**Hand-over after visit: launcher for survey drones**

The customer builds flying-wing survey drones and wants a portable bungee catapult to sell with them. Crews work alone in fields too rough for a take-off run, and a hand launch puts fingers near the propeller. They expect to take 200 a year. It is a middle-priced accessory: cost matters, but a lost aircraft costs far more.

What they need:
- Aircraft of 2 to 5 kg, leaving at 10 m/s or more.
- Launch angle adjustable over at least 16 to 22 degrees, in steps of 3 degrees or less.
- Standing room: 3 m by 1 m of grass or soil.
- Packed, no piece over 1.2 m. Complete with ground fixings, 12 kg at most.
- One person sets it up and arms it, with no single pull above 200 N. There is no power on site.
- Release from at least 2 m away, with under 100 N.
- A cancelled launch must be made safe without firing.
- Only the aircraft may leave the launcher.
- Rain, dust and wet grass.

The aircraft is fixed. A lug under its belly carries a 4 mm cross pin in a fork with a 6 mm gap, and must leave forwards. The wing can be supported about 265 mm either side of the centre line, 240 mm behind the pin and 65 mm above it; smaller wings need support further in. The 310 mm pusher propeller turns about 490 mm behind the pin and reaches 75 mm below it.

Our shop does general metalwork: welding, turning, sheet work, sawing, milling and some 3D printing. Outside firms do castings, mouldings, extrusions, forgings, springs, rubber, heat treatment and finishing.

**Design reasoning**

## Energy for the heaviest aircraft

I aim at 12 m/s, to leave room for losses. With 5 kg of aircraft and an estimated 2.4 kg of carriage, that takes ½ × 7.4 × 12² = 533 J, plus 33 J to climb a 1,080 mm run at 25°.

Five latex tubes, 10 × 5 mm and 400 mm long, stretched by 1,600 mm, should pull 825 N together. Over the run they give ½ × 0.516 N/mm × (1,600² − 520²) = 590 J. Each sees 165 N on 59 mm², or 2.8 MPa. Latex is not a linear spring, so this needs testing.

The aircraft's share of the thrust is 825 × 5/7.4 = 560 N. I allow twice that, 1,100 N, for the first surge.

## Fitting the stretch into 3 m

| Choice | Result |
|---|---|
| Elastics straight from nose to carriage | The stretched elastic is 2,050 mm, but the cocked carriage stands only about 1,500 mm behind the nose. The rail grows by half a metre and the stand passes 3 m at 25° |
| Elastics inside the rail, tow line round a nose pulley | 2,117 mm from yoke to tail sheaves, within the same rail. Chosen |

The rail is a 75 mm square tube with a 2.5 mm wall. It holds the elastics, yoke and arrest rope, and its faces are the roller tracks. It comes in lengths of 980, 720 and 515 mm on hollow spigots. Windows and slots take about 1 kg off 4.3 kg of tube. The 11 mm chords must still carry a roller: 1,250 N × 84 mm / 8 on 74 mm³ is about 180 MPa, against 275 MPa for 6061-T6. Rail bending and corner notches must still be added.

The pulley carries 2 × 825 = 1,650 N on two sealed 6000 bearings, 825 N each, against about 1.9 kN static.

## Arming by hand

A winch would add mass and parts. Hauled together, the elastics need 825 N; four stronger ones would need 206 N each. Five need 165 N, or about 180 N with friction in the sheave.

Each has its own cord, with four knots 140 mm apart, which drop into a comb at the tail. The first to fourth knots suit 5, 4, 3 and 2 kg. The carriage is latched and pinned while the elastics are slack. Lifting the knots out makes a cancelled launch safe.

## Getting the propeller past

A fixed hook would stand in the propeller's path, which reaches 75 mm below the pin. So the hook sits on an arm that folds forward when the carriage brakes. Fallen, its tip lies more than 80 mm below the propeller.

A friction pivot set to 5.5 N·m, or 22 N at the hook, keeps the arm up while the pin leaves. While pushing, the arm rests on its heel. In the surge, 1,100 N × 235 mm on a 14 × 19.5 mm section gives 290 MPa. 6061 would yield, so the arm is 7075 (yield about 500 MPa).

Two wheels on posts carry the wing. The posts have two places, 60 mm apart, which support it at about 265 and 205 mm. At the inner place the wheel's screw head comes nearest, 193 mm from the centre line, so the 155 mm blade has 193 − 155 = 38 mm to spare. A third place would bring the head to 133 mm, within the propeller's circle, and a blade that hits a wheel throws splinters and costs the aircraft.

## Stopping the carriage

At 12 m/s the carriage holds 173 J, and the elastics add about 46 J while it stops. Springs alone, with a 28 mm stroke, would take 173 J plus 7 J from the elastics: 180/0.028 = 6.4 kN on average.

A 9 mm climbing rope of about 9 N/mm takes it in 220 mm at 2.0 kN. There are 230 mm before the pads. Five sprung rods, about 75 N/mm together, hold another 33 J in reserve. The rope and both its ends are sized for 2.3 kN.

## Carriage and rollers

Two side plates hang from a deck, with four axles above and below the rail. The high thrust line loads an axle with an estimated 2.5 kN in the surge. Two 608 bearings offer about 2.7 kN static: too close to an estimate, so larger ones are needed. Acetal tyres spare the aluminium track. The axles' screws sit 0.5 mm off centre, so turning an axle sets the play on the tube as supplied.

## Release

A hardened hook holds a needle roller on the carriage. The pull passes 1.5 mm below the hook's pivot, so it holds the hook shut. At the 44 mm lever, opening takes 28 N for that, 11 N for pivot friction and 12 N for the spring. Turning the lanyard at its bush makes this about 70 N, rising as the spring closes up.

## Legs and ground

Two legs splay 17° and extend by 450 mm in five steps, which gives 15 to 25° in steps of about 2°. They fold toward the tail. The tail turns in a pegged shoe. Whether its four 250 mm pegs hold the rope's 2.0 kN in soft soil has to be worked out.

## Materials and processes

At 200 a year I avoid costly dies and moulds, and start from stock sections.

| Pieces | Material | Process and what it asks |
|---|---|---|
| Rail, spigots | 6061-T6 tube | Saw and mill; rounded window corners |
| Legs, wing posts | 6061-T6 tube | Saw, drill in jigs; mill the legs open for the fold |
| Side plates, cheeks, clamp plate, comb | 6061-T6 | Laser; flat outlines. Side plates and cheeks are then tapped |
| Deck | 7075-T6 | Laser, drill |
| Push arm, arm foot, post feet, knuckles | 7075-T6 | Mill |
| Outriggers | 7075-T6 flat bar | Saw, drill |
| Brackets, blocks, bridge | 6061-T6 | Mill from bar |
| Rollers, sheaves | Acetal | Turn |
| Yoke, bushes, guides | Acetal | Mill |
| Pulley | PA6 | Turn, a bearing seat from each side |
| Axles, buffer rods, clevis pins | Stainless 303 | Turn |
| Belly hook, latch hook | Stainless 420 | Laser, harden |
| Shoe | 5052-H32 | Laser, fold |
| Pegs | C45 | Upset head, turned point |
| Buffer springs | Spring steel | Coil, closed ends |

Bearings, catch roller, disc springs, pads, wheels, elastics, ropes and fasteners are bought. There is no wiring.

## Assembly and service

1. Build the head on the front rail. Put the yoke and the rope's ball inside, then join the middle length.
2. Fit the rear spigot with the rope's stop bar. Slide the carriage on from behind and set its rollers.
3. Build latch, sheaves and comb into the tail, and join it on.
4. Fit the catch roller and rope, thread the cords, hitch the elastics.
5. Fit legs and shoe.

For carrying, two screws at each joint come out and the cords stay in. Elastics are changed with the knots lifted out.

## Check against the brief

| Target | Verdict |
|---|---|
| 2 to 5 kg at 10 m/s | 12 m/s calculated; to be tested |
| 3 × 1 m | Met: 2.6 × 0.8 m at 25°, without the loose cords |
| Packed 1.2 m | Met: 1.06 m, with the front spigot left in the middle length |
| 12 kg | About 10 kg plus 0.6 kg of pegs; to be weighed |
| 16 to 22°, steps of 3° | Met: 15 to 25°, about 2° |
| One person, pull under 200 N | About 180 N; to be tested |
| Release at 2 m, under 100 N | Distance met: about 2.7 m of the 3 m lanyard lies outside the rail. 70 to 90 N estimated, to be tested |
| Safe cancelling, no power | Power: none needed, met. Cancelling: latch pinned, knots lifted at about 180 N each; to be tested |
| Only the aircraft leaves | Missed on an empty shot. Calculated for a loaded shot on the right knot; to be tested |
| Propeller clears | Calculated: 38 mm beside the wheels at the inner post place, over 80 mm above the fallen arm; to be tested at full speed |
| Rain, dust, wet grass | Sealed bearings, some anodised and stainless parts; bare aluminium and blackened screws still need a coating; to be tested |
| Middle price | Not costed; quotes needed |

Weak spots that stay open:
- An empty shot would put 590 J, and about 50 J more from the elastics while it stops, into a rope and buffers good for about 333 J. It is forbidden, not prevented. Before release the latch must get a lock that, while the elastics are drawn, only an aircraft's pin in the belly hook frees. With them slack it must give way, since the carriage is latched and packed empty. How it senses both the pin and the pull has still to be worked out, and the model doesn't have this lock.
- On the first knot, a 2 kg aircraft leaves 570 × 2.4/4.4 = 311 J in the carriage, plus 50 J: also too much. A guard against the wrong knot is still missing.
- The rope leaves only about 10 mm before the pads. Its knot must be retied as it sets.
- The rope's sheave sees twice the rope pull, up to 4.6 kN, on a plain acetal bore. That is 34 MPa, well above the usual limit for acetal bearings: a bronze bush must be fitted.
- The deck's four front screws are only M3 and may see 3.7 kN each in the surge. They are of class 12.9, but their 1.2 N·m clamps with only about 2 kN, so the joint opens. Larger screws must replace them, in side plates thicker than the present 6 mm.
- The lightest aircraft starts at 608 N/4.4 kg, about 14 g, before any surge. The buyer must say whether the airframe bears it.
- The nose may lift by an estimated 2.5° with 5 kg, then drop back on its feet. It needs a pegged strap, not drawn yet.
- The deck's tongue may bend by about 6 mm in the surge. The catch roller, 4.5 mm above the rail, then touches first and rolls. Still bent after 230 mm, it would drop into the rail's slots: the tongue must be stiffened.
- The propeller leaves room for wing support at about 265 and 205 mm only; the buyer must say whether any wing needs it closer in.

design.py (build123d, millimetres) builds the pieces and their assembly, and ends with product, the parts list, where each made piece names the folder of its shop programs. Its other words: bodies: what moves as one, the first standing still; joins: how the copies of a body hold; joints: a tree, each at 0 in the pose drawn; stops: copies that meet at the end of a range; couples: gears, screws, belts and cables; followers: pushed along until they touch; springs: their two ends; cables: drawn only; order: each copy with the way it comes from, and how far; show: about six seconds of the product at work; beside: lies by the product; yearly: how many are made in a year; spec: the ratings, loads, sizes and flows of such a product; tools: tool points with their payload. Part 1 of 3:

FILE: design.py
"""Bungee catapult for flying-wing UAVs of 2 to 5 kg, cocked, with an aircraft on its carriage.

Launcher sizes are given along the rail: x across it, y from its nose toward its tail, z square to it from its top face.
"""
import functools
import math

from build123d import *


# Metric screws. Those in tapped metal, and the buffer pads, are set with medium thread locker; wing screws and the rail joints' screws are not.
PITCH = {3: 0.5, 4: 0.7, 5: 0.8, 6: 1.0, 10: 1.5}
CLEAR = {3: 3.4, 4: 4.5, 5: 5.5, 6: 6.6, 10: 10.5}
CORE = {3: 2.5, 4: 3.3, 5: 4.2, 6: 5.0}
PIVOT_HOLE, FITTED_HOLE = 6.2, 4.1  # close holes for M6 and M4
LEAD_IN = 0.4
BEARING_PRESS, DOWEL_PRESS = 0.06, 0.03  # interference of a ring or dowel in plastic, and of a dowel in metal

# Rail. Its three lengths are cut from one stick, so that their tracks match. For carrying they are parted with the cords left in, like tent poles.
ELEVATION = 15
RAIL = 75
WALL = 2.5
FRONT_L, MIDDLE_L = 980, 720
TAIL_L = 515
TAIL_Y = FRONT_L + MIDDLE_L
CELL, POST, CHORD, DIAGONAL, WINDOW_R = 105, 11, 11, 10, 3.5
FRONT_WINDOWS, FRONT_CELLS = 212, 6
MIDDLE_WINDOWS, MIDDLE_CELLS = 85, 5
TOP_SLOT_L, TOP_SLOT_W = 88, 38
BAND_SLOT_L, FRONT_BAND_SLOTS, MIDDLE_BAND_SLOTS = 56, (868, 938), (42,)
FLOOR_SLOT_L, FLOOR_SLOT_W, FLOOR_HOLE_D, FLOOR_SLOT_AT, FLOOR_HOLE_AT = 62, 34, 18, 34, 82
SPIGOT, SPIGOT_BORE, SPIGOT_LONG, SPIGOT_SHORT = 69.3, 62, 120, 80  # slides in the rail's raw bore
SPIGOT_WALL, SPIGOT_Z = (SPIGOT - SPIGOT_BORE) / 2, WALL - RAIL + SPIGOT / 2
SPIGOT_SCREWS, SPIGOT_SCREW_X = (-90, 55), 21  # inside the rollers' tracks
SPIGOT_LEAD, SPIGOT_CORNER, SPIGOT_HOLE_D, SPIGOT_HOLE_YS = 1.0, 2, 44, (-42, 42)
SPIGOT_BEVEL, SPIGOT_BEVEL_ANGLE, SPIGOT_BEVEL_R = 2, 30, 2.6  # leads the yoke and the cords into its bore
CLINCH_D, CLINCH_H, CLINCH_SHANK, CLINCH_SHANK_L, CLINCH_SEAT = 7.9, 2, 5.4, 0.9, 10  # steel M4 nuts, sunk flush in its floor
CLINCH_Z = -SPIGOT_BORE / 2 - CLINCH_H

# Nose pulley and its cheeks
PULLEY_Y, PULLEY_Z, PULLEY_D, PULLEY_W = -44, -22, 76, 24
LINE_D, LINE_R, GROOVE_R = 8, 35, 4.5
UPPER_LINE_Z, LOWER_LINE_Z = PULLEY_Z + LINE_R, PULLEY_Z - LINE_R
BOLLARD_D, SPLICE_L = 8, 26  # the tow line ends in a spliced eye at the carriage and at the yoke
PULLEY_BEARING = (10, 26, 8, 15.1)  # 6000-2RS: bore, outside, width, inner ring
PULLEY_WEB_BORE = 22
SPACER_D, SPACER_BODY_D, SPACER_NOSE, SPACER_BORE = 14.5, 19, 3, 10.2
CHEEK_T, CHEEK_BOSS_R, CHEEK_BASE = 5, 12, 54
CHEEK_L, CHEEK_DEPTH = 78, 70
CHEEK_WINDOW = ((-29, -17), (-5, -12), (-5, -42), (-29, -30))
CHEEK_X = RAIL / 2 - WALL - CHEEK_T
CROSS_Y, CROSS_L, CROSS_W, CROSS_T = 60, 100, 59.6, 5

# Legs
LEG_Y, LEG_X, LEG_Z, SPLAY = 26, 61.5, -50, 17
LEG, LEG_WALL, LEG_L, LEG_GAP, LEG_PIVOT = 20, 1.5, 620, 2, 40
LEG_FLANGE_L, LEG_FLANGE_T, LEG_SCREW_Y, LEG_SCREW_ZS = 50, 4.5, 19, (-10, -22, -34, -46)
KNUCKLE, LAP_X, LAP_L, LAP_SCREWS, LEG_LOCK = 16.8, 1.5, 52, (14, 41), 10  # the fold inside the leg
INNER_LEG, INNER_LEG_L, LEG_STEP, LEG_STEPS, LEG_PIN_UP, LEG_PIN_D = 16, 560, 90, 5, 40, 5
FOOT_L, FOOT_R, FOOT_STEM, FOOT_PRESS = 26, 6, 20, 0.5
LEG_END = LEG_GAP + LEG_L

# Spirit level
LEVEL_W, LEVEL_L, LEVEL_H, LEVEL_SCREW_X, LEVEL_BORE_D, LEVEL_BORE_L = 60, 18, 14, 24, 6.5, 3
VIAL_W, VIAL_H, VIAL_T = 32, 7, 7

# Buffers
BUFFER_STROKE = 28
BUFFER_X, BUFFER_Z, ROD_PITCH = 56, -36, 38
BRACKET_Y, BRACKET_T, BRACKET_H, BRACKET_OUT, BRACKET_R = 86, 10, 70, 34, 10
BRACKET_FLANGE_L, BRACKET_FLANGE_T, BRACKET_SCREW_Y, BRACKET_SCREW_ZS = 27, 4.5, -18, (-27, -9, 9, 27)
BUSH_L, BUSH_W, BUSH_T, BUSH_SCREW, BOSS_D, BOSS_L, BUSH_BORE = 32, 18, 3, 12, 12, 7, 8.1
BUSH_SEAT = BOSS_L + 0.3
ROD_D, ROD_BODY_D, ROD_PASS, ROD_NUT_END, ROD_PAD_END = 8, 11, 8.6, 10, 13
SIDE_SPRING = dict(wire=2.6, outer=17.5, active_coils=11, free_length=70, fitted_length=68)
TOP_SPRING = dict(wire=3.2, outer=18, active_coils=14, free_length=109, fitted_length=107)
TIE_T, TIE_W, PAD_D, PAD_L, PAD_THREAD, SEAT_T = 5, 20, 23, 28, 13, 2
TOP_ROD_Z, BLOCK_YS, BLOCK_L, BLOCK_W, BLOCK_H, BLOCK_R = 33, (29, 90), 28, 36, 48, 12
BLOCK_FOOT_W, BLOCK_FOOT_T, BLOCK_SCREW_X, BLOCK_SCREW_Y = 62, 5, 25, 8
TUNNEL_W, TUNNEL_H, NUT_BORE_D, NUT_BORE_L, SPRING_BORE = 14, 19, 17, 12, 19
TIE_Y = BRACKET_Y + BRACKET_T + SIDE_SPRING["fitted_length"]
TOP_SEAT_Y = BLOCK_YS[0] + BLOCK_L / 2 + BUSH_T + TOP_SPRING["fitted_length"]
SIDE_PAD_FACE, TOP_PAD_FACE = TIE_Y + TIE_T + PAD_L, TOP_SEAT_Y + SEAT_T + PAD_L

# Carriage; y from the front edge of its side plates
CARRIAGE_Y = 1507
RUN = CARRIAGE_Y - SIDE_PAD_FACE
NOSE_Y = TOP_PAD_FACE - SIDE_PAD_FACE
PLATE_X, PLATE_T, PLATE_L, PLATE_TOP, PLATE_BOTTOM, LUG_R = 42, 6, 190, 26, -78, 10
STAR_Z, STAR_SLOPE, STAR_WEB, PLATE_RIM, PLATE_SOLID = -28, 33, 9, 12, 52
ROLLER_D, ROLLER_W, ROLLER_X, ROLLER_PLAY = 30, 12, 36, 0.5  # x of the bearing's outer face; play under the rail
ROLLER_FLOOR, ROLLER_HUB_D, ROLLER_HUB_BORE, ROLLER_HUB_GAP = 1.8, 20, 15, 0.5
TREAD_X = ROLLER_X + ROLLER_FLOOR - ROLLER_W / 2
ROLLER_BEARING = (8, 22, 7, 12.5)  # 608-2RS
UPPER_BASE, LOWER_BASE, AXLE_D, AXLE_SHORT, AXLE_THREAD = 132, 146, 11, 0.2, 12
AXLES = [(PLATE_L / 2 + k * base / 2, z) for base, z in ((UPPER_BASE, ROLLER_D / 2), (LOWER_BASE, -RAIL - ROLLER_D / 2 - ROLLER_PLAY)) for k in (-1, 1)]
AXLE_THROW, TOMMY_HOLE = 0.5, 4  # an axle's screws sit off its centre: turning it sets the rollers' play on the tube
AXLE_SCREWS = [(y + AXLE_THROW, z) for y, z in AXLES]
GUIDE_YS, GUIDE_W, GUIDE_H, GUIDE_T, GUIDE_SCREW, GUIDE_SINK = (6, 184), 12, 72, 3.9, 14, 0.6
GUIDE_CONE = (2.24 * 3 - CLEAR[3]) / 2 + GUIDE_SINK  # for an ISO 10642 M3 head
STRIKER_L, STRIKER_FLANGE_H, STRIKER_FLANGE_T, STRIKER_H, STRIKER_OUT, STRIKER_T, STRIKER_R = 50, 64, 4, 64, 25, 7, 16
STRIKER_RIB, STRIKER_SCREW_YS, STRIKER_SCREW_Z = 12, (14, 29, 44), 20
DECK_T, DECK_END, TONGUE_W, DECK_HEAD_W, DECK_HEAD_L = 6, 280, 44, 84, 24
DECK_SCREW_YS = (52, 95, 138, 181)
# The deck's two front screws in each plate take the arm's moment. They are of class 12.9, set to 1.2 N m, and free to stretch in a bore above their thread
DECK_BOLT_YS, DECK_BOLT_FREE, DECK_BOLT_THREAD = (5, 12), 16, 25.5
DECK_TOP = PLATE_TOP + DECK_T
ROLLER_SLOT_L, ROLLER_SLOT_W = 31, ROLLER_W + 2  # round-ended, since the arm's moment passes them
ARM_FOOT_W, ARM_FOOT_L, ARM_FOOT_FLOOR, ARM_FOOT_TOP, ARM_FOOT_END, ARM_FOOT_WALL = 40, 60, 4, 60, 44, 6
ARM_FOOT_SCREW_X, ARM_FOOT_SCREW_YS = 14, (-6, 38)
ARM_Y, ARM_Z, ARM_T, ARM_ROOT, ARM_TIP, ARM_L, ARM_LEAN, ARM_HEEL, ARM_FALL = 15, 47, 14, 20, 12, 233, 2.5, 30, 75
ARM_EYE_Z, ARM_EYE_OUT, ARM_EYE_D, ARM_FORK_L, HOOK_SCREWS = 37, 15, 6, 28, (-6, -18)
HOOK_T, HOOK_MOUTH_Z, HOOK_MOUTH, HOOK_JAW, HOOK_REACH, HOOK_LIP, HOOK_SHANK = 5, 16, 4.6, 5, 9, 4, 23
ARM_FORK_W = HOOK_T + 0.2
# The arm's pivot drags with 5.5 N m (disc springs, 1.2 kN; the nut is set to 22 N at the hook). So the arm stands while the lug leaves
# the hook of the braking carriage, then folds under the propeller, lands softly and stays down. The clutch
ARM_PIN_D, ARM_PIN_L, ARM_PIN_THREAD, ARM_PLAY = 8, 45, 11, 0.3
FRICTION_D, FRICTION_BORE, FRICTION_T, THRUST_L, THRUST_H, THRUST_T, THRUST_PLAY = 20, 8.2, 1.5, 20, 14, 13, 0.1
DISC_D, DISC_T, DISC_FITTED, DISCS = 18, 1, 1.25, 4  # 1.5 high when free
ARM_SLOT = ARM_T / 2 + FRICTION_T
TOW_H, TOW_FLOOR, TOW_PILLAR_W, TOW_PILLAR_L, BOLLARD_Y = 21, 4, 11.5, 13, 9
OUTRIGGER_Y, OUTRIGGER_W, OUTRIGGER_T, OUTRIGGER_IN, OUTRIGGER_SCREW_XS = 268, 15, 10, 1, (12, 32)
CLAMP_T, CLAMP_L = 5, 80
POST_X, POST_STEP, POST_PLACES, WING_POST, WING_POST_WALL = 276, 60, 2, 10, 1  # at a third place the wheel would stand in the propeller's circle
POST_FOOT_T, POST_FOOT_IN, POST_SADDLE_T, POST_LIP_T, POST_LIP_H, POST_FOOT_PLAY = 13, 22, 4, 3, 9, 0.2
POST_TENON, POST_TENON_L, POST_SCREW_UP, POST_THREAD, POST_CAP_T, POST_PLUG_L = 7.8, 28, 5, 9.5, 2, 11
WHEEL_Z, WHEEL_D, WHEEL_W, HUB_D, SLEEVE_D, SLEEVE_BORE, SLEEVE_COLLAR, POST_OVER = 338, 46, 13, 22, 6, 4.2, 1.5, 7
OUTRIGGER_TOP = DECK_TOP + OUTRIGGER_T
# The thrust bends the deck's tongue toward the rail, so the bridge's underside lies higher than the catch roller's. The bridge
BRIDGE_W, BRIDGE_L, BRIDGE_BOTTOM, BRIDGE_FORK_W, BRIDGE_SLOT, BRIDGE_END = 76, 18, 6.5, 24, 12.4, 42

# Launch lug on the aircraft's belly
LUG_L, LUG_W, LUG_T, LUG_EAR_L, LUG_FORK_W, LUG_SLOT, LUG_UP, LUG_DOWN, LUG_PIN_D = 50, 24, 2, 12, 16, 6, 9, 5, 4
MOUTH_Y = ARM_Y + (ARM_L + HOOK_MOUTH_Z) * math.sin(math.radians(ARM_LEAN))
MOUTH_Z = ARM_Z + (ARM_L + HOOK_MOUTH_Z) * math.cos(math.radians(ARM_LEAN))

# Latch; y from its pivot. It holds a needle roller on the carriage, and the lanyard opens it with 70 to 90 N. All that lies inside the rail
CATCH_Y, CATCH_Z, CATCH_PIN_D, CATCH_D, CATCH_W = 301, 12.5, 5, 16, 12  # track roller NATR 5
LATCH_Z, LATCH_NOSE, LATCH_T, LATCH_LEVER, LATCH_LEVER_W, LATCH_SWING, LATCH_PIN_D = 14, 31, 6, 44, 10, 25, 6
LATCH_TIP, LATCH_TIP_R, LATCH_RAMP, LATCH_DEPTH = 4, 1.5, 13, 20
LATCH_DRAW = 0.2
LATCH_Y = CARRIAGE_Y + CATCH_Y - CATCH_D / 2 + LATCH_NOSE - LATCH_DRAW
LATCH_SPRING = dict(wire=1.2, outer=10, active_coils=15, free_length=48, fitted_length=38)
LATCH_POCKET_D, LATCH_RELIEF = LATCH_SPRING["outer"] + 1, 16  # the opening hook lifts the spring's end, so the pocket is open at the top so far
LATCH_SPRING_Z, SAFETY_Y, SAFETY_Z, SAFETY_D, SAFETY_L, SAFETY_HOLE = -14, 20, 8, 6, 33, 6.8
LANYARD_D, LANYARD_HOLE, LANYARD_Y, LANYARD_Z, SNAP_HOLE = 3, 4, 2120, -26, 9.5
HOUSING_W, HOUSING_FRONT, HOUSING_STEP, HOUSING_END, HOUSING_H, HOUSING_FOOT, HOUSING_SLOT = 30, -11, 28, 57, 24, 6, 7
HOUSING_SCREW_X, HOUSING_SCREW_YS, LATCH_SLOT = 10, (35, 49), (-50, 16, 8)
LATCH_BLOCK_Z, LATCH_BLOCK_END = -22, 82
LATCH_BLOCK_Y = round(LATCH_LEVER_W / 2 / math.cos(math.radians(LATCH_SWING)) + (LATCH_Z - LATCH_BLOCK_Z) * math.tan(math.radians(LATCH_SWING)), 1)
OVERRUN = round(LATCH_Y + HOUSING_FRONT - (CARRIAGE_Y + OUTRIGGER_Y + BRIDGE_END), 1)

# Sheaves, and the clevis pins that they and the shoe turn on
PIN_D, PIN_HOLE, PIN_HEAD_D, PIN_HEAD_T, PIN_GROOVE_D, CLIP_T, PIN_END, PIN_PLAY = 10, 10.2, 16, 3, 8, 1, 3, 0.5
SHEAVE_R, SHEAVE_FLOOR, SHEAVE_GROOVE, SHEAVE_W, SHEAVE_PITCH = 19, 13, 5.5, 13.6, 13.8

# Elastics, yoke and draw cords
# The carriage is latched and pinned with the elastics slack. Then each is hauled alone by its cord, with 165 N at most, and a knot is
# dropped into the comb. All five are always used; the first to fourth knot gives 12 m/s to an aircraft of 5, 4, 3 or 2 kg.
# They pull 825 N at the first knot; drawn at the third. Lifting the knots out lets them off again. Never fired without an aircraft.
ELASTICS, ELASTIC_FREE, ELASTIC_STRETCH, KNOT_STEP, KNOT_SET = 5, 450, 1600, 140, 2
ELASTIC_L = ELASTIC_FREE + ELASTIC_STRETCH - KNOT_SET * KNOT_STEP
ELASTIC_D, LOOP_T, LOOP_PITCH, LOOP_ROW, WHIPPING_D, WHIPPING_L, WHIPPING_AT = 4.8, 3, 6.2, 5.5, 12, 18, 16  # the whipped ends lie in two rows
CORD_D, KNOT_D, CORD_EYE = 4, 11, 4
ANCHOR_Y, ANCHOR_Z, CORD_R = 2203, -26, SHEAVE_FLOOR + CORD_D / 2
RISE = math.degrees(math.atan2(ANCHOR_Z - CORD_R - LOWER_LINE_Z, ANCHOR_Y - PULLEY_Y))  # the pull climbs from the pulley to the sheaves, clear of the spigots
LOOP_XS, SHEAVE_XS = ([pitch * (k - ELASTICS // 2) for k in range(ELASTICS)] for pitch in (LOOP_PITCH, SHEAVE_PITCH))
YOKE_Y, YOKE_W, YOKE_NOSE_W, YOKE_L, YOKE_H, YOKE_BEVEL, YOKE_FORK_W, YOKE_SLOT_W = 40, 45, 28, 58, 16, 3, 29, 8.6
YOKE_EYE_Y, YOKE_PIN_Y, YOKE_WEB = 10, 46, (23, 37)
FIN_T, FIN_H, FIN_EYE_Z, FIN_EYE_D = 8, 30, 25, 4
COMB_Y, COMB_T, COMB_L, COMB_TIP, COMB_SLOT, COMB_SEAT, COMB_SCREW_X, COMB_SCREW_Y = ANCHOR_Y + CORD_R, 5, 54, 11, 5, 10, 20, -46

# Arrest tether, stowed in the rail
# A climbing rope runs from the carriage back over a sheave, and forward through a bar to a ball, which a shock cord from the yoke
# keeps drawn up the rail. After LAUNCH the ball meets the bar, and the aircraft flies on. The carriage brings 180 J and the elastics
# add 50; the rope (9 N/mm, 2.3 kN at most) can take 300 J and the buffers 33. The knot at the carriage is retied as the rope sets.
LAUNCH, TETHER_D, TETHER_HOLE, TETHER_X, TETHER_Z, BALL_D, BALL_L, SHOCK_CORD_D = 1080, 9, 10, -23, 14, 22, 15, 3
TETHER_SHEAVE_Y, TETHER_SHEAVE_Z, TETHER_R = LATCH_Y + 70, -10, SHEAVE_FLOOR + TETHER_D / 2
SHEAVE_SLOT = (-SHEAVE_R - 1, SHEAVE_FLOOR + TETHER_D + 2, SHEAVE_W + 1.6)
BAR_AT, BAR_Z, BAR_L, BAR_W, BAR_H, BAR_R = -95, -25, 69, 20, 16, 2  # from the rear joint

# Tail shoe and pegs. The pegs stand where the line of the rail's pull meets the ground, so that it does not prise them out
SHOE_PIN_Y, SHOE_T, SHOE_IN, SHOE_FRONT, SHOE_REAR, SHOE_EDGE, SHOE_EAR_R = 2190, 3, 76, 40, 185, 18, 13
PEG_X, PEG_YS, PEG_D, PEG_L, PEG_HEAD_D, PEG_HEAD_T, PEG_POINT = 20, (95, 160), 10, 250, 18, 4, 14
PEG_REST_XS, PEG_REST_Y = (-70, -91, -112, -133), 240
FOOT_DROP = LOWER_LINE_Z - LEG_Z + (LEG_END + FOOT_L - FOOT_R) * math.cos(math.radians(SPLAY))
SHOE_PIN_Z = round(FOOT_R + FOOT_DROP * math.cos(math.radians(ELEVATION)) - (SHOE_PIN_Y - LEG_Y) * math.sin(math.radians(ELEVATION)), 1)

# Aircraft. Sections: x, y of leading and trailing edge, z of both, thickness above and below, fullness of nose and tail
BODY_ROWS = [(0, 1342, 1975, 371, 378, 75, 67, 0.42, 0.8), (30, 1351, 1968, 371, 377, 70, 65, 0.43, 0.82), (60, 1390, 1940, 371, 375, 59, 57, 0.45, 0.88),
             (90, 1446, 1917, 371, 374, 45, 43, 0.47, 0.95), (130, 1482, 1906, 371, 373, 36, 27, 0.5, 1), (185, 1510, 1905, 371, 373, 29, 18, 0.5, 1)]
TIP_ROW = (670, 1812, 2020, 386, 388, 16, 9, 0.5, 1)
WINGLET_ROWS = [(TIP_ROW, 0), ((690, 1845, 2036, 384, 386, 13, 8, 0.5, 1), 22), ((708, 1890, 2066, 371, 374, 10, 7, 0.5, 1), 45),
                ((726, 1936, 2108, 345, 348, 9, 7, 0.5, 1), 58), ((745, 1983, 2140, 308, 311, 7, 6, 0.5, 1), 62)]  # section, droop
POD_ROWS = [(1720, 50, 325, 420), (1800, 56, 324, 420), (1880, 50, 327, 413), (1945, 38, 329, 407), (1982, 30, 333, 403), (2000, 23, 352, 400)]  # y, half width, bottom, top
NOSE_CAP_Y, HORN_Y, HORN_BASE, HORN_TOP = 1388, 1452, 428, 470
HATCH_Y, HATCH_L, HATCH_W, HATCH_Z = 1785, 110, 100, 345
ELEVON_XS, ELEVON_CHORD, SEAM = (300, 575), 55, 1
MOTOR_Z, MOTOR_D, MOTOR_L, PROPELLER_R, PROPELLER_TURN = 376, 35, 14, 155, 14
BLADE_ROWS = [(0.03, 9, 5, 40), (0.08, 11, 5, 40), (0.22, 23, 4, 38), (0.45, 28, 3, 26), (0.75, 20, 2.2, 18), (1, 6, 1.2, 13)]  # of the radius, chord, thickness, pitch
PITOT_X, PITOT_Y, PITOT_Z = -150, 1462, 384
CATCH_AT, CATCH_PEG_D, CATCH_PEG_L, TAB_AT, DIMPLE_AT, DIMPLE_R = (0, 1822, 330), 6, 19, (61, 1710, 320), (129, 1466, 380), 16
BELLY_CORD = [((0, 1560, 304), (0, 1, 0)), ((17, 1664, 310), (0.4, 1, 0.1)), ((48, 1712, 320), (1, 0.6, 0.2))]  # place, direction

LOW = (Align.CENTER, Align.CENTER, Align.MIN)
HIGH = (Align.CENTER, Align.CENTER, Align.MAX)
SIDES = (1, -1)
X, Y, Z = Vector(1, 0, 0), Vector(0, 1, 0), Vector(0, 0, 1)


def block(x0, x1, y0, y1, z0, z1, mode=Mode.ADD):
    add(Solid.make_box(x1 - x0, y1 - y0, z1 - z0, Plane((x0, y0, z0))), mode=mode)


def hole(d, at, way, depth):
    add(Solid.make_cylinder(d / 2, depth, Plane(at, z_dir=way)), mode=Mode.SUBTRACT)


def seat(d, at, way, depth, lead=LEAD_IN):
    """A bore with a lead-in chamfer, or a countersink, at its mouth."""
    hole(d, at, way, depth)
    add(Solid.make_cone(d / 2 + lead, d / 2, lead, Plane(at, z_dir=way)), mode=Mode.SUBTRACT)


def tapped(m, at, way, depth):
    """A blind thread, with three pitches of core hole under it."""
    hole(m, at, way, depth)
    hole(CORE[m], at, way, depth + 3 * PITCH[m])


def turned(outline):
    """A round piece from its half section, as (radius, z)."""
    with BuildPart() as piece:
        with BuildSketch(Plane.XZ) as half:
            Polygon(*outline, align=None)
        revolve(half.sketch, Axis.Z)
    return piece.part


def ring(outside, bore, length):
    return turned([(bore / 2, 0), (outside / 2, 0), (outside / 2, length), (bore / 2, length)])


def rounded(corners):
    """A face from corners (u, v) or (u, v, radius)."""
    with BuildSketch() as face:
        with BuildLine():
            Polyline(*[c[:2] for c in corners], close=True)
        make_face()
        for c in corners:
            if len(c) > 2:
                fillet(face.vertices().sort_by_distance((*c[:2], 0))[0], c[2])
    flat = face.sketch.face()
    return flat if flat.normal_at().Z > 0 else -flat


def teardrop(r, tip, long):
    """A circle that runs out to a blunt tip, so far along y."""
    with BuildSketch() as face:
        Circle(r)
        a = math.atan2(long, tip) - math.acos(r / math.hypot(tip, long))
        Polygon((r * math.cos(a), r * math.sin(a)), (tip, long), (-tip, long), (-r * math.cos(a), r * math.sin(a)), align=None)
    return face.sketch.face()


def square_tube(side, wall, z0, z1):
    with BuildSketch(Plane.XY.offset(z0)) as section:
        Rectangle(side, side)
        Rectangle(side - 2 * wall, side - 2 * wall, mode=Mode.SUBTRACT)
    extrude(section.sketch, z1 - z0)


# ---------------------------------------------------------------- rail

def rail_tube(length):
    block(-RAIL / 2, RAIL / 2, 0, length, -RAIL, 0)
    block(WALL - RAIL / 2, RAIL / 2 - WALL, 0, length, WALL - RAIL, -WALL, Mode.SUBTRACT)


def truss(first, cells, band_slots):
    """Pairs of triangular windows in both sides, slots in the top, slots and holes in the floor."""
    long, top, low = CELL - POST, -CHORD, CHORD - RAIL
    slope = math.atan2(top - low, long)
    along, up = DIAGONAL / 2 / math.sin(slope), DIAGONAL / 2 / math.cos(slope)
    pair = [rounded([(0, top, WINDOW_R), (0, low + up, WINDOW_R), (long - along, top, WINDOW_R)]),
            rounded([(long, low, WINDOW_R), (long, top - up, WINDOW_R), (along, low, WINDOW_R)])]
    starts = [first + k * CELL for k in range(cells)]
    with BuildSketch(Plane.YZ) as windows:
        with Locations(*[(y, 0) for y in starts]):
            add(pair)
    extrude(windows.sketch, RAIL, both=True, mode=Mode.SUBTRACT)
    with BuildSketch() as slots:
        with Locations(*[(0, y + long / 2) for y in starts]):
            SlotOverall(TOP_SLOT_L, TOP_SLOT_W, rotation=90)
        with Locations(*[(0, y) for y in band_slots]):
            SlotOverall(BAND_SLOT_L, TOP_SLOT_W, rotation=90)
    extrude(slots.sketch, -WALL, mode=Mode.SUBTRACT)
    with BuildSketch(Plane.XY.offset(-RAIL)) as floor:
        with Locations(*[(0, y + FLOOR_SLOT_AT) for y in starts]):
            SlotOverall(FLOOR_SLOT_L, FLOOR_SLOT_W, rotation=90)
        with Locations(*[(0, y + FLOOR_HOLE_AT) for y in starts]):
            Circle(FLOOR_HOLE_D / 2)
    extrude(floor.sketch, WALL, mode=Mode.SUBTRACT)


def spigot_screws(*ys):
    for y in ys:
        for side in SIDES:
            hole(CLEAR[4], (side * SPIGOT_SCREW_X, y, -RAIL), (0, 0, 1), WALL)


LEG_SCREWS = [(LEG_Y + k * LEG_SCREW_Y, z) for k in SIDES for z in LEG_SCREW_ZS]
BRACKET_SCREWS = [(BRACKET_Y + BRACKET_SCREW_Y, BUFFER_Z + z) for z in BRACKET_SCREW_ZS]
BLOCK_SCREWS = [(i * BLOCK_SCREW_X, y + k * BLOCK_SCREW_Y) for y in BLOCK_YS for i in SIDES for k in SIDES]
HOUSING_SCREWS = [(i * HOUSING_SCREW_X, y) for i in SIDES for y in HOUSING_SCREW_YS]


def make_front_rail():
    with BuildPart() as rail:
        rail_tube(FRONT_L)
        truss(FRONT_WINDOWS, FRONT_CELLS, FRONT_BAND_SLOTS)
        for y, z in LEG_SCREWS + BRACKET_SCREWS:
            hole(CLEAR[4], (-RAIL / 2, y, z), (1, 0, 0), RAIL)
        for x, y in BLOCK_SCREWS:
            hole(CLEAR[4], (x, y, 0), (0, 0, -1), WALL)
        for side in SIDES:
            hole(CLEAR[3], (side * LEVEL_SCREW_X, LEVEL_L / 2, -RAIL), (0, 0, 1), WALL)
        spigot_screws(FRONT_L + SPIGOT_SCREWS[0])
    return rail.part


def make_middle_rail():
    with BuildPart() as rail:
        rail_tube(MIDDLE_L)
        truss(MIDDLE_WINDOWS, MIDDLE_CELLS, MIDDLE_BAND_SLOTS)
        spigot_screws(SPIGOT_SCREWS[1], MIDDLE_L + SPIGOT_SCREWS[0])
    return rail.part


def make_tail_rail():
    with BuildPart() as rail:
        rail_tube(TAIL_L)
        spigot_screws(SPIGOT_SCREWS[1])
        with BuildSketch():
            for x, y, (y0, y1, wide) in ((0, LATCH_Y, LATCH_SLOT), (TETHER_X, TETHER_SHEAVE_Y, SHEAVE_SLOT)):
                with Locations((x, y - TAIL_Y + (y0 + y1) / 2)):
                    RectangleRounded(wide, y1 - y0, 3.2)
        extrude(amount=-WALL, mode=Mode.SUBTRACT)
        for x, y in HOUSING_SCREWS:
            hole(CLEAR[5], (x, LATCH_Y - TAIL_Y + y, 0), (0, 0, -1), WALL)
        for side in SIDES:
            hole(CLEAR[5], (side * COMB_SCREW_X, COMB_Y - TAIL_Y + COMB_SCREW_Y, 0), (0, 0, -1), WALL)
        for y, z in ((TETHER_SHEAVE_Y, TETHER_SHEAVE_Z), (ANCHOR_Y, ANCHOR_Z), (SHOE_PIN_Y, LOWER_LINE_Z)):
            hole(PIN_HOLE, (-RAIL / 2, y - TAIL_Y, z), (1, 0, 0), RAIL)
        hole(SNAP_HOLE, (-RAIL / 2, LANYARD_Y - TAIL_Y, LANYARD_Z), (1, 0, 0), WALL)
    return rail.part


SPIGOT_BEVEL_L = SPIGOT_BEVEL / math.tan(math.radians(SPIGOT_BEVEL_ANGLE))


def make_spigot():
    half, inside = SPIGOT / 2, SPIGOT_BORE / 2
    with BuildPart() as spigot:
        block(-half, half, -SPIGOT_LONG, SPIGOT_SHORT, -half, half)
        chamfer(spigot.edges().filter_by(Plane.XZ), SPIGOT_LEAD)
        with BuildSketch(Plane.XZ) as corners:  # room for the radii in the rail's bore
            RegularPolygon(SPIGOT - SPIGOT_CORNER, 4)
        extrude(corners.sketch, SPIGOT_LONG, both=True, mode=Mode.INTERSECT)
        block(-inside, inside, -SPIGOT_LONG, SPIGOT_SHORT, -inside, inside, Mode.SUBTRACT)
        for y, inward in ((-SPIGOT_LONG, 1), (SPIGOT_SHORT, -1)):
            with BuildSketch(Plane((0, y, 0), (1, 0, 0), (0, inward, 0))) as mouth:
                RectangleRounded(SPIGOT_BORE + 2 * SPIGOT_BEVEL, SPIGOT_BORE + 2 * SPIGOT_BEVEL, SPIGOT_BEVEL_R)
            extrude(mouth.sketch, SPIGOT_BEVEL_L + 0.5, taper=SPIGOT_BEVEL_ANGLE, mode=Mode.SUBTRACT)
        for y in SPIGOT_SCREWS:
            for side in SIDES:
                hole(CLINCH_SHANK, (side * SPIGOT_SCREW_X, y, -half), (0, 0, 1), SPIGOT_WALL)
                hole(CLINCH_SEAT, (side * SPIGOT_SCREW_X, y, CLINCH_Z), (0, 0, 1), SPIGOT)  # on through the roof, for the press's ram
        with BuildSketch(Plane.YZ) as sides:
            with Locations(*[(y, 0) for y in SPIGOT_HOLE_YS]):
                Circle(SPIGOT_HOLE_D / 2)
            with Locations((BAR_AT, BAR_Z - SPIGOT_Z)):
                RectangleRounded(BAR_W + 0.3, BAR_H + 0.3, BAR_R + 0.15)
        extrude(sides.sketch, half, both=True, mode=Mode.SUBTRACT)
        with BuildSketch(Plane.XY.offset(half)) as roof:
            with Locations((0, SPIGOT_HOLE_YS[0])):
                SlotOverall(BAND_SLOT_L, TOP_SLOT_W, rotation=90)
        extrude(roof.sketch, -SPIGOT_WALL, mode=Mode.SUBTRACT)
    return spigot.part


# ---------------------------------------------------------------- head

def make_cheek():
    top = -WALL - 0.2
    with BuildPart() as cheek:
        with BuildSketch(Plane.YZ):
            corners = [(0, top), (0, -CHEEK_BASE)]
            tangents = []
            for (y, z), turn in zip(corners, SIDES):
                dy, dz = y - PULLEY_Y, z - PULLEY_Z
                a = math.atan2(dz, dy) + turn * math.acos(CHEEK_BOSS_R / math.hypot(dy, dz))
                tangents.append((PULLEY_Y + CHEEK_BOSS_R * math.cos(a), PULLEY_Z + CHEEK_BOSS_R * math.sin(a)))
            add(rounded([tangents[0], tangents[1], corners[1], (BRACKET_Y + BRACKET_SCREW_Y - 14, -CHEEK_DEPTH), (CHEEK_L, -CHEEK_DEPTH, 3), (CHEEK_L, top, 3), corners[0]]))
            with Locations((PULLEY_Y, PULLEY_Z)):
                Circle(CHEEK_BOSS_R)
                Circle(SPACER_BORE / 2, mode=Mode.SUBTRACT)
            add(rounded([(*c, 2.5) for c in CHEEK_WINDOW]), mode=Mode.SUBTRACT)
            with Locations(*LEG_SCREWS, *BRACKET_SCREWS):
                Circle(4 / 2, mode=Mode.SUBTRACT)
        extrude(amount=CHEEK_T / 2, both=True)
    return cheek.part


def make_cross_plate():
    with BuildPart() as plate:
        with BuildSketch():
            RectangleRounded(CROSS_W, CROSS_L, 3)
            RectangleRounded(CROSS_W - 26, CROSS_L - 24, 6, mode=Mode.SUBTRACT)
            with Locations(*[(x, y - CROSS_Y) for x, y in BLOCK_SCREWS]):
                Circle(4 / 2, mode=Mode.SUBTRACT)
        extrude(amount=CROSS_T)
    return plate.part


def make_pulley():
    _, outside, wide, _ = PULLEY_BEARING
    with BuildPart() as pulley:
        Cylinder(PULLEY_D / 2, PULLEY_W)
        chamfer(pulley.edges().filter_by(GeomType.CIRCLE), 1)
        with BuildSketch(Plane.XZ):
            with Locations((LINE_R - LINE_D / 2 + GROOVE_R, 0)):
                Circle(GROOVE_R)
                Rectangle(PULLEY_D, 2 * GROOVE_R, align=(Align.MIN, Align.CENTER))
        revolve(axis=Axis.Z, mode=Mode.SUBTRACT)
        Cylinder(PULLEY_WEB_BORE / 2, PULLEY_W, mode=Mode.SUBTRACT)
        for side in SIDES:
            seat(outside - BEARING_PRESS, (0, 0, side * PULLEY_W / 2), (0, 0, -side), wide)
    return pulley.part


def make_pulley_spacer():
    long = CHEEK_X - PULLEY_W / 2
    r0, r1, r2 = SPACER_BORE / 2, SPACER_D / 2, SPACER_BODY_D / 2
    return turned([(r0, 0), (r1, 0), (r1, SPACER_NOSE - 1), (r2, SPACER_NOSE + 1), (r2, long), (r0, long)])


def make_bearing_spacer():
    return ring(SPACER_D, SPACER_BORE, PULLEY_W - 2 * PULLEY_BEARING[2])


def make_level_holder():
    with BuildPart() as holder:
        with BuildSketch():
            with Locations((0, LEVEL_L / 2)):
                RectangleRounded(LEVEL_W, LEVEL_L, 1.5)
        extrude(amount=-LEVEL_H)
        with BuildSketch(Plane.XZ):
            with Locations((0, -LEVEL_H / 2)):
                SlotOverall(VIAL_W + 0.2, VIAL_H + 0.2)
        extrude(amount=-VIAL_T - 0.5, mode=Mode.SUBTRACT)
        for side in SIDES:
            hole(CLEAR[3], (side * LEVEL_SCREW_X, LEVEL_L / 2, 0), (0, 0, -1), LEVEL_H)
            hole(LEVEL_BORE_D, (side * LEVEL_SCREW_X, LEVEL_L / 2, -LEVEL_H), (0, 0, 1), LEVEL_BORE_L)
    return holder.part


# ---------------------------------------------------------------- legs

LEG_ON_BRACKET = Pos(LEG_X - RAIL / 2, 0, LEG_Z) * Rot(0, -SPLAY, 0)


def make_leg_bracket():
    with BuildPart() as bracket:
        block(0, LEG_FLANGE_T, -LEG_FLANGE_L / 2, LEG_FLANGE_L / 2, 1.5 * LEG_Z, 0)
        block(0, LEG_X, -LEG / 2, LEG / 2, 1.5 * LEG_Z, 0)
        axes = Plane(LEG_ON_BRACKET)
        split(bisect_by=axes, keep=Keep.TOP)
        split(bisect_by=Plane(axes.from_local_coords((LAP_X, 0, 0)), z_dir=axes.x_dir), keep=Keep.BOTTOM)
        for y, z in LEG_SCREWS:
            hole(CLEAR[4], (0, y - LEG_Y, z), (1, 0, 0), LEG_FLANGE_T)
        for z in LAP_SCREWS:
            hole(CORE[5], axes.from_local_coords((LAP_X, 0, z)), -axes.x_dir, LEG_X)
            hole(5, axes.from_local_coords((LAP_X, 0, z)), -axes.x_dir, 11)
    return bracket.part


def make_knuckle():
    half = KNUCKLE / 2
    with BuildPart() as knuckle:
        with BuildSketch(Plane.YZ):
            add(rounded([(-half, LAP_L, 2), (-half, -LEG_PIVOT), (half, -LEG_PIVOT), (half, LAP_L, 2)]))
            with Locations((0, -LEG_PIVOT)):
                Circle(half)
        extrude(amount=half, both=True)
        block(-half, LAP_X, -half, half, 0, LAP_L, Mode.SUBTRACT)
        for z in LAP_SCREWS:
            hole(CLEAR[5], (half, 0, z), (-1, 0, 0), KNUCKLE)
        hole(PIVOT_HOLE, (half, 0, -LEG_PIVOT), (-1, 0, 0), KNUCKLE)
        hole(5, (0, -half, -LEG_LOCK), (0, 1, 0), KNUCKLE)
    return knuckle.part


def make_leg():
    """The back wall is cut away at the top, so that the leg folds toward the tail."""
    with BuildPart() as leg:
        square_tube(LEG, LEG_WALL, -LEG_END, -LEG_GAP)
        block(-LEG / 2, LEG / 2, LEG / 2 - LEG_WALL, LEG / 2, -LEG_PIVOT - KNUCKLE / 2, 0, Mode.SUBTRACT)
        hole(PIVOT_HOLE, (LEG / 2, 0, -LEG_PIVOT), (-1, 0, 0), LEG)
        hole(CLEAR[5], (0, -LEG / 2, -LEG_LOCK), (0, 1, 0), LEG_WALL)
        hole(LEG_PIN_D + 0.2, (0, -LEG / 2, LEG_PIN_UP - LEG_END), (0, 1, 0), LEG)
    return leg.part


def make_inner_leg():
    with BuildPart() as leg:
        square_tube(INNER_LEG, LEG_WALL, 0, INNER_LEG_L)
        for k in range(LEG_STEPS + 1):
            hole(LEG_PIN_D + 0.2, (0, -INNER_LEG / 2, LEG_PIN_UP + k * LEG_STEP), (0, 1, 0), INNER_LEG)
    return leg.part


# ---------------------------------------------------------------- buffers

def make_side_bracket():
    half = BRACKET_H / 2
    with BuildPart() as bracket:
        with BuildSketch(Plane.XZ):
            add(rounded([(0, -half), (BRACKET_OUT, -half, BRACKET_R), (BRACKET_OUT, half, BRACKET_R), (0, half)]))
        extrude(amount=-BRACKET_T)
        block(0, BRACKET_FLANGE_T, -BRACKET_FLANGE_L, 0, -half, half)
        for z in BRACKET_SCREW_ZS:
            hole(CLEAR[4], (0, BRACKET_SCREW_Y, z), (1, 0, 0), BRACKET_FLANGE_T)
        x = BUFFER_X - RAIL / 2
        for z in (ROD_PITCH / 2, -ROD_PITCH / 2):
            seat(BOSS_D, (x, 0, z), (0, 1, 0), BUSH_SEAT)
            hole(ROD_PASS, (x, 0, z), (0, 1, 0), BRACKET_T)
            for k in SIDES:
                hole(3, (x, 0, z + k * BUSH_SCREW), (0, 1, 0), BRACKET_T)
    return bracket.part


def top_block():
    half = BLOCK_W / 2
    with BuildSketch(Plane.XZ) as front:
        add(rounded([(-half, 0), (half, 0), (half, BLOCK_H, BLOCK_R), (-half, BLOCK_H, BLOCK_R)]))
        Rectangle(BLOCK_FOOT_W, BLOCK_FOOT_T, align=(Align.CENTER, Align.MIN))
        Rectangle(TUNNEL_W, TUNNEL_H, align=(Align.CENTER, Align.MIN), mode=Mode.SUBTRACT)
    extrude(front.sketch, BLOCK_L / 2, both=True)
    for i in SIDES:
        for k in SIDES:
            hole(CLEAR[4], (i * BLOCK_SCREW_X, k * BLOCK_SCREW_Y, 0), (0, 0, 1), BLOCK_FOOT_T)


def make_rod_block():
    with BuildPart() as piece:
        top_block()
        hole(NUT_BORE_D, (0, -BLOCK_L / 2, TOP_ROD_Z), (0, 1, 0), NUT_BORE_L)
        hole(ROD_PASS, (0, -BLOCK_L / 2, TOP_ROD_Z), (0, 1, 0), BLOCK_L)
        seat(BOSS_D, (0, BLOCK_L / 2, TOP_ROD_Z), (0, -1, 0), BUSH_SEAT)
        for side in SIDES:
            hole(CORE[3], (side * BUSH_SCREW, BLOCK_L / 2, TOP_ROD_Z), (0, -1, 0), BLOCK_L)
            hole(3, (side * BUSH_SCREW, BLOCK_L / 2, TOP_ROD_Z), (0, -1, 0), 11)
    return piece.part


def make_spring_block():
    with BuildPart() as piece:
        top_block()
        seat(SPRING_BORE, (0, BLOCK_L / 2, TOP_ROD_Z), (0, -1, 0), BLOCK_L, 1)
    return piece.part


def make_bush():
    with BuildPart() as bush:
        with BuildSketch():
            SlotOverall(BUSH_L, BUSH_W)
            with Locations((BUSH_SCREW, 0), (-BUSH_SCREW, 0)):
                Circle(CLEAR[3] / 2, mode=Mode.SUBTRACT)
        extrude(amount=BUSH_T)
        Cylinder((BOSS_D - 0.1) / 2, BOSS_L, align=HIGH)
        hole(BUSH_BORE, (0, 0, BUSH_T), (0, 0, -1), BUSH_T + BOSS_L)
    return bush.part


SIDE_ROD = (BUSH_T + BRACKET_T + BUFFER_STROKE, TIE_Y - BRACKET_Y + BUSH_T)
TOP_ROD_Y = BLOCK_YS[0] - BLOCK_L / 2 + NUT_BORE_L
TOP_ROD = (BLOCK_L - NUT_BORE_L + BUSH_T + BUFFER_STROKE, TOP_SEAT_Y - TOP_ROD_Y)


def buffer_rod(step, long):
    """The step ends the stroke before the spring is solid. M6 at both ends."""
    c, r, body = 0.6, ROD_D / 2, ROD_BODY_D / 2
    return turned([(0, -ROD_NUT_END), (3 - c, -ROD_NUT_END), (3, c - ROD_NUT_END), (3, 0), (r - 0.3, 0), (r, 0.3), (r, step), (body, step), (body, long),
                   (3, long), (3, long + ROD_PAD_END - c), (3 - c, long + ROD_PAD_END), (0, long + ROD_PAD_END)])


def make_side_rod():
    return buffer_rod(*SIDE_ROD)


def make_top_rod():
    return buffer_rod(*TOP_ROD)


def make_tie_plate():
    with BuildPart() as plate:
        with BuildSketch():
            SlotCenterToCenter(ROD_PITCH, TIE_W)
            with Locations((ROD_PITCH / 2, 0), (-ROD_PITCH / 2, 0)):
                Circle(CLEAR[6] / 2, mode=Mode.SUBTRACT)
        extrude(amount=TIE_T)
    return plate.part


def coil(wire, outer, fitted_length, **_):
    return ring(outer, outer - 2 * wire, fitted_length)


def make_side_spring():
    return coil(**SIDE_SPRING)


def make_top_spring():
    return coil(**TOP_SPRING)


# ---------------------------------------------------------------- carriage

STRIKER_SCREWS = [(y, k * STRIKER_SCREW_Z) for y in STRIKER_SCREW_YS for k in SIDES]
GUIDE_SCREWS = [(y, k * GUIDE_SCREW - RAIL / 2) for y in GUIDE_YS for k in SIDES]
DECK_SCREW_THREAD = 7.5


def make_side_plate():
    (front, low), (rear, _) = AXLES[2:]
    foot, mid = low - LUG_R, PLATE_L / 2
    slope, web = math.tan(math.radians(STAR_SLOPE)), STAR_WEB / 2 / math.cos(math.radians(STAR_SLOPE))
    with BuildPart() as plate:
        with BuildSketch(Plane.YZ) as face:
            add(rounded([(0, PLATE_TOP, 1.5), (0, PLATE_BOTTOM, 6), (front - 7, foot, LUG_R), (front + 7, foot, LUG_R), (front + 18, PLATE_BOTTOM, 12),
                         (rear - 18, PLATE_BOTTOM, 12), (rear - 7, foot, LUG_R), (rear + 7, foot, LUG_R), (PLATE_L, PLATE_BOTTOM, 6), (PLATE_L, PLATE_TOP, 1.5)]))
            for k in SIDES:
                for edge, way in ((PLATE_TOP - PLATE_RIM, 1), (PLATE_BOTTOM + PLATE_RIM, -1)):
                    post, reach = mid + k * STAR_WEB / 2, (abs(edge - STAR_Z) - web) / slope
                    add(rounded([(post, edge, 2), (post, STAR_Z + way * (web + STAR_WEB / 2 * slope), 2), (mid + k * reach, edge, 2)]), mode=Mode.SUBTRACT)
            for y, apex, high in ((PLATE_L - PLATE_RIM, mid + STAR_WEB, 42), (PLATE_SOLID, mid - STAR_WEB, 21)):
                add(rounded([(apex, STAR_Z, 2), (y, STAR_Z + high, 2), (y, STAR_Z - high, 2)]), mode=Mode.SUBTRACT)
            with Locations(*AXLE_SCREWS):
                Circle(CLEAR[5] / 2, mode=Mode.SUBTRACT)
            with Locations(*[(y, BUFFER_Z + z) for y, z in STRIKER_SCREWS], *GUIDE_SCREWS):
                Circle(3 / 2, mode=Mode.SUBTRACT)
        extrude(face.sketch, PLATE_T / 2, both=True)
        for y in DECK_SCREW_YS:
            tapped(3, (0, y, PLATE_TOP), (0, 0, -1), DECK_SCREW_THREAD)
        for y in DECK_BOLT_YS:
            tapped(3, (0, y, PLATE_TOP), (0, 0, -1), DECK_BOLT_THREAD)
            hole(CLEAR[3], (0, y, PLATE_TOP), (0, 0, -1), DECK_BOLT_FREE)
    return plate.part


DECK_SCREWS = [(side * (PLATE_X + PLATE_T / 2), y) for side in SIDES for y in DECK_SCREW_YS]
DECK_BOLTS = [(side * (PLATE_X + PLATE_T / 2), y) for side in SIDES for y in DECK_BOLT_YS]

ARM_FOOT_SCREWS = [(side * ARM_FOOT_SCREW_X, y) for y in ARM_FOOT_SCREW_YS for side in SIDES]
OUTRIGGER_SCREWS = [side * x for side in SIDES for x in OUTRIGGER_SCREW_XS]


def make_deck():
    wide, neck = PLATE_X + PLATE_T + 2, DECK_END - DECK_HEAD_L
    right = [(ARM_FOOT_W / 2 + 2, NOSE_Y, 3), (wide, 0, 3), (wide, PLATE_L, 3), (TONGUE_W / 2, PLATE_L + 30, 20), (TONGUE_W / 2, neck, 8),
             (DECK_HEAD_W / 2, neck, 3), (DECK_HEAD_W / 2, DECK_END, 3)]
    with BuildPart() as deck:
        with BuildSketch():
            add(rounded(right + [(-x, y, r) for x, y, r in reversed(right)]))
            with Locations(*[(side * TREAD_X, y) for side in SIDES for y, _ in AXLES[:2]]):
                SlotOverall(ROLLER_SLOT_L, ROLLER_SLOT_W, rotation=90, mode=Mode.SUBTRACT)
            with Locations(*ARM_FOOT_SCREWS, *[(x, OUTRIGGER_Y) for x in OUTRIGGER_SCREWS]):
                Circle(CLEAR[5] / 2, mode=Mode.SUBTRACT)
            with Locations(*DECK_BOLTS, *DECK_SCREWS):
                Circle(CLEAR[3] / 2, mode=Mode.SUBTRACT)
        extrude(amount=DECK_T)
    return deck.part


def make_axle():
    """Shorter than the room between the plates, so that the screws clamp the bearings."""
    end, shoulder, r, c = PLATE_X - AXLE_SHORT, ROLLER_X - ROLLER_BEARING[2], ROLLER_BEARING[0] / 2, 0.3
    half = [(0, end), (r - c, end), (r, end - c), (r, shoulder), (AXLE_D / 2, shoulder)]
    with BuildPart() as axle:
        add(turned(half + [(x, -z) for x, z in reversed(half)]))
        for side in SIDES:
            tapped(5, (AXLE_THROW, 0, side * end), (0, 0, -side), AXLE_THREAD)
        hole(TOMMY_HOLE, (0, AXLE_D / 2, 0), (0, -1, 0), AXLE_D)
    return axle.part


def make_roller():
    """A cup over its bearing. The floor stops it from creeping inward, and the hub, at the side plate, from creeping outward."""
    r, bore, c = ROLLER_D / 2, (ROLLER_BEARING[1] - BEARING_PRESS) / 2, 0.8
    mouth, end = ROLLER_FLOOR - ROLLER_W, PLATE_X - ROLLER_X - ROLLER_HUB_GAP
    return turned([(bore + LEAD_IN, mouth), (bore, mouth + LEAD_IN), (bore, 0), (ROLLER_HUB_BORE / 2, 0), (ROLLER_HUB_BORE / 2, end), (ROLLER_HUB_D / 2, end),
                   (ROLLER_HUB_D / 2, ROLLER_FLOOR), (r - c, ROLLER_FLOOR), (r, ROLLER_FLOOR - c), (r, mouth + c), (r - c, mouth)])


def make_roller_spacer():
    return ring(12, ROLLER_BEARING[0] + 0.1, PLATE_X - ROLLER_X)


def make_side_guide():
    with BuildPart() as guide:
        Box(GUIDE_H, GUIDE_W, GUIDE_T, align=LOW)
        chamfer(guide.edges().group_by(Axis.Z)[-1].filter_by(Axis.X), 1)
        for side in SIDES:
            seat(CLEAR[3], (side * GUIDE_SCREW, 0, GUIDE_T), (0, 0, -1), GUIDE_T, GUIDE_CONE)
    return guide.part


def make_striker():
    half, root, r = STRIKER_H / 2, STRIKER_RIB / 2, 4.5
    with BuildPart() as striker:
        with BuildSketch(Plane.XZ):
            add(rounded([(0, -half), (STRIKER_OUT, -half, STRIKER_R), (STRIKER_OUT, half, STRIKER_R), (0, half)]))
        extrude(amount=-STRIKER_T)
        block(0, STRIKER_FLANGE_T, 0, STRIKER_L, -STRIKER_FLANGE_H / 2, STRIKER_FLANGE_H / 2)
        with BuildSketch():
            add(rounded([(0, STRIKER_T), (STRIKER_OUT, STRIKER_T), (STRIKER_FLANGE_T + 1, STRIKER_L), (0, STRIKER_L)]))
        side_view = extrude(amount=half, both=True, mode=Mode.PRIVATE)
        with BuildSketch(Plane.YZ):
            flare = [(0, root + 2 * r), (STRIKER_T, root + 2 * r), (STRIKER_T, root, r), (STRIKER_L, root)]
            add(rounded(flare + [(c[0], -c[1], *c[2:]) for c in reversed(flare)]))
        add(extrude(amount=STRIKER_OUT, mode=Mode.PRIVATE) & side_view)
        for y, z in STRIKER_SCREWS:
            hole(CLEAR[3], (0, y, z), (1, 0, 0), STRIKER_FLANGE_T)
    return striker.part


def fallen_edge(y):
    """The height of the arm's front edge when it has fallen."""
    lie = math.radians(ARM_FALL - ARM_LEAN)
    slope = math.pi / 2 - lie + math.atan2(ARM_ROOT - ARM_TIP, 2 * ARM_L)
    return ARM_Z - ARM_ROOT / 2 * math.sin(lie) + (ARM_Y - ARM_ROOT / 2 * math.cos(lie) - y) * math.tan(slope)


ARM_POCKET = rounded([(-ARM_SLOT, NOSE_Y + ARM_FOOT_WALL, 4.2), (ARM_SLOT + ARM_PLAY, NOSE_Y + ARM_FOOT_WALL, 4.2), (ARM_SLOT + ARM_PLAY, ARM_FOOT_L, 4.2), (-ARM_SLOT, ARM_FOOT_L, 4.2)])


def make_arm_foot():
    """The fallen arm lies flat on the ramp of its front wall, above the top buffer. The window keeps the thrust pad from turning."""
    end, half, notch = NOSE_Y + ARM_FOOT_L, ARM_FOOT_W / 2, NOSE_Y + 2 * ARM_FOOT_WALL
    with BuildPart() as foot:
        with BuildSketch(Plane.YZ):
            add(rounded([(NOSE_Y, DECK_TOP), (end, DECK_TOP), (end, ARM_FOOT_END, 4), (ARM_Y + 17, ARM_FOOT_END, 6.5), (ARM_Y + 11, ARM_FOOT_TOP, 8),
                         (ARM_Y - 11, ARM_FOOT_TOP, 8), (notch, fallen_edge(notch), 5.2), (NOSE_Y, fallen_edge(NOSE_Y), 1)]))
        extrude(amount=half, both=True)
        with BuildSketch(Plane.XY.offset(DECK_TOP + ARM_FOOT_FLOOR)):
            add(ARM_POCKET)
        extrude(amount=ARM_FOOT_TOP, mode=Mode.SUBTRACT)
        with BuildSketch(Plane.YZ):
            with Locations((ARM_Y, ARM_Z)):
                SlotOverall(THRUST_L, THRUST_H)
        extrude(amount=half, mode=Mode.SUBTRACT)
        hole(ARM_PIN_D, (0, ARM_Y, ARM_Z), (-1, 0, 0), half)
        for x, y in ARM_FOOT_SCREWS:
            hole(5, (x, y, DECK_TOP), (0, 0, 1), ARM_FOOT_TOP)
    return foot.part


def make_thrust_pad():
    """Slides in the arm foot's window, and passes the disc springs' force on to the friction washers."""
    with BuildPart() as pad:
        with BuildSketch():
            SlotOverall(THRUST_L - THRUST_PLAY, THRUST_H - THRUST_PLAY)
            Circle(ARM_PIN_D / 2, mode=Mode.SUBTRACT)
        extrude(amount=THRUST_T)
        chamfer(pad.faces().sort_by(Axis.Z)[-1].outer_wire().edges(), LEAD_IN)
    return pad.part


def make_tow_block():
    """A floor with two pillars and a bollard; the deck shuts the tow line's eye in."""
    half, floor, back = ARM_FOOT_W / 2, PLATE_TOP - TOW_H, BOLLARD_Y + BOLLARD_D
    with BuildPart() as piece:
        with BuildSketch(Plane.XY.offset(floor)):
            add(rounded([(-half, NOSE_Y, 4), (half, NOSE_Y, 4), (half, BOLLARD_Y - 4, 8), (BOLLARD_D, back, 8), (-BOLLARD_D, back, 8), (-half, BOLLARD_Y - 4, 8)]))
        extrude(amount=TOW_FLOOR)
        with BuildSketch(Plane.XY.offset(floor)):
            with Locations(*[(side * (half - TOW_PILLAR_W / 2), NOSE_Y + TOW_PILLAR_L / 2) for side in SIDES]):
                RectangleRounded(TOW_PILLAR_W, TOW_PILLAR_L, 4)
            with Locations((0, BOLLARD_Y)):
                Circle(BOLLARD_D / 2)
        extrude(amount=TOW_H)
        for x, y in ARM_FOOT_SCREWS[:2]:
            hole(CLEAR[5], (x, y, floor), (0, 0, 1), TOW_H)
    return piece.part


def make_push_arm():
    """Its heel bears on the floor of the arm foot while it pushes; it folds forward against the drag of its pivot."""
    root, tip, lean = ARM_ROOT / 2, ARM_TIP / 2, math.radians(ARM_LEAN)
    floor = lambda y: (DECK_TOP + ARM_FOOT_FLOOR - ARM_Z + y * math.sin(lean)) / math.cos(lean)
    back = lambda z: root + (tip - root) * z / ARM_L
    with BuildPart() as arm:
        with BuildSketch(Plane.YZ):
            add(rounded([(-root, 0), (0, -root), (ARM_HEEL - 14, floor(ARM_HEEL - 14)), (ARM_HEEL, floor(ARM_HEEL), 1), (ARM_HEEL, 1, 3),
                         (back(14), 14, 8), (back(ARM_EYE_Z - 10), ARM_EYE_Z - 10, 4.5), (ARM_EYE_OUT + 8, ARM_EYE_Z - 4, 5), (back(ARM_EYE_Z + 24), ARM_EYE_Z + 24, 12),
                         (tip, ARM_L, 1), (-tip, ARM_L, 1)]))
            Circle(root)
            Circle(ARM_PIN_D / 2, mode=Mode.SUBTRACT)
            with Locations((ARM_EYE_OUT - 1, ARM_EYE_Z)):
                Circle(ARM_EYE_D / 2, mode=Mode.SUBTRACT)
            with Locations(*[(0, ARM_L + z) for z in HOOK_SCREWS]):
                Circle(FITTED_HOLE / 2, mode=Mode.SUBTRACT)
        extrude(amount=ARM_T / 2, both=True)
        with BuildSketch(Plane.XZ):
            with Locations((0, ARM_L)):
                SlotOverall(2 * ARM_FORK_L, ARM_FORK_W, rotation=90)
        extrude(amount=ARM_ROOT, both=True, mode=Mode.SUBTRACT)
    return arm.part


def make_belly_hook():
    """The mouth opens forward: it holds the lug's pin up and down, pushes it, and lets it fly out."""
    half, jaw = ARM_TIP / 2, HOOK_MOUTH / 2 + HOOK_JAW
    with BuildPart() as hook:
        with BuildSketch(Plane.YZ):
            add(rounded([(-half, -HOOK_SHANK, 1), (half, -HOOK_SHANK, 1), (half, 2, 5), (jaw + 2, HOOK_MOUTH_Z - 6, 5), (jaw + 2, HOOK_MOUTH_Z + jaw, 6),
                         (-HOOK_LIP, HOOK_MOUTH_Z + jaw, 3), (-HOOK_LIP, HOOK_MOUTH_Z), (-HOOK_REACH, HOOK_MOUTH_Z), (-HOOK_REACH, HOOK_MOUTH_Z - jaw, 3), (-half, 2, 5)]))
            with Locations((-HOOK_REACH - (HOOK_MOUTH - LUG_PIN_D) / 2, HOOK_MOUTH_Z)):
                SlotCenterToCenter(2 * HOOK_REACH, HOOK_MOUTH, mode=Mode.SUBTRACT)
            with Locations(*[(0, z) for z in HOOK_SCREWS]):
                Circle(FITTED_HOLE / 2, mode=Mode.SUBTRACT)
        extrude(amount=HOOK_T / 2, both=True)
    return hook.part


def make_outrigger():
    with BuildPart() as bar:
        block(OUTRIGGER_IN, POST_X + OUTRIGGER_W / 2 + 0.5, -OUTRIGGER_W / 2, OUTRIGGER_W / 2, 0, OUTRIGGER_T)
        for x in OUTRIGGER_SCREW_XS:
            hole(CLEAR[5], (x, 0, 0), (0, 0, 1), OUTRIGGER_T)
        for k in range(POST_PLACES):  # the post moves inward for a smaller wing
            hole(CLEAR[6], (POST_X - k * POST_STEP, 0, 0), (0, 0, 1), OUTRIGGER_T)
    return bar.part


def make_clamp_plate():
    with BuildPart() as plate:
        with BuildSketch():
            RectangleRounded(CLAMP_L, OUTRIGGER_W + 3, 4)
            with Locations(*[(x, 0) for x in OUTRIGGER_SCREWS]):
                Circle(CLEAR[5] / 2, mode=Mode.SUBTRACT)
        extrude(amount=CLAMP_T)
    return plate.part
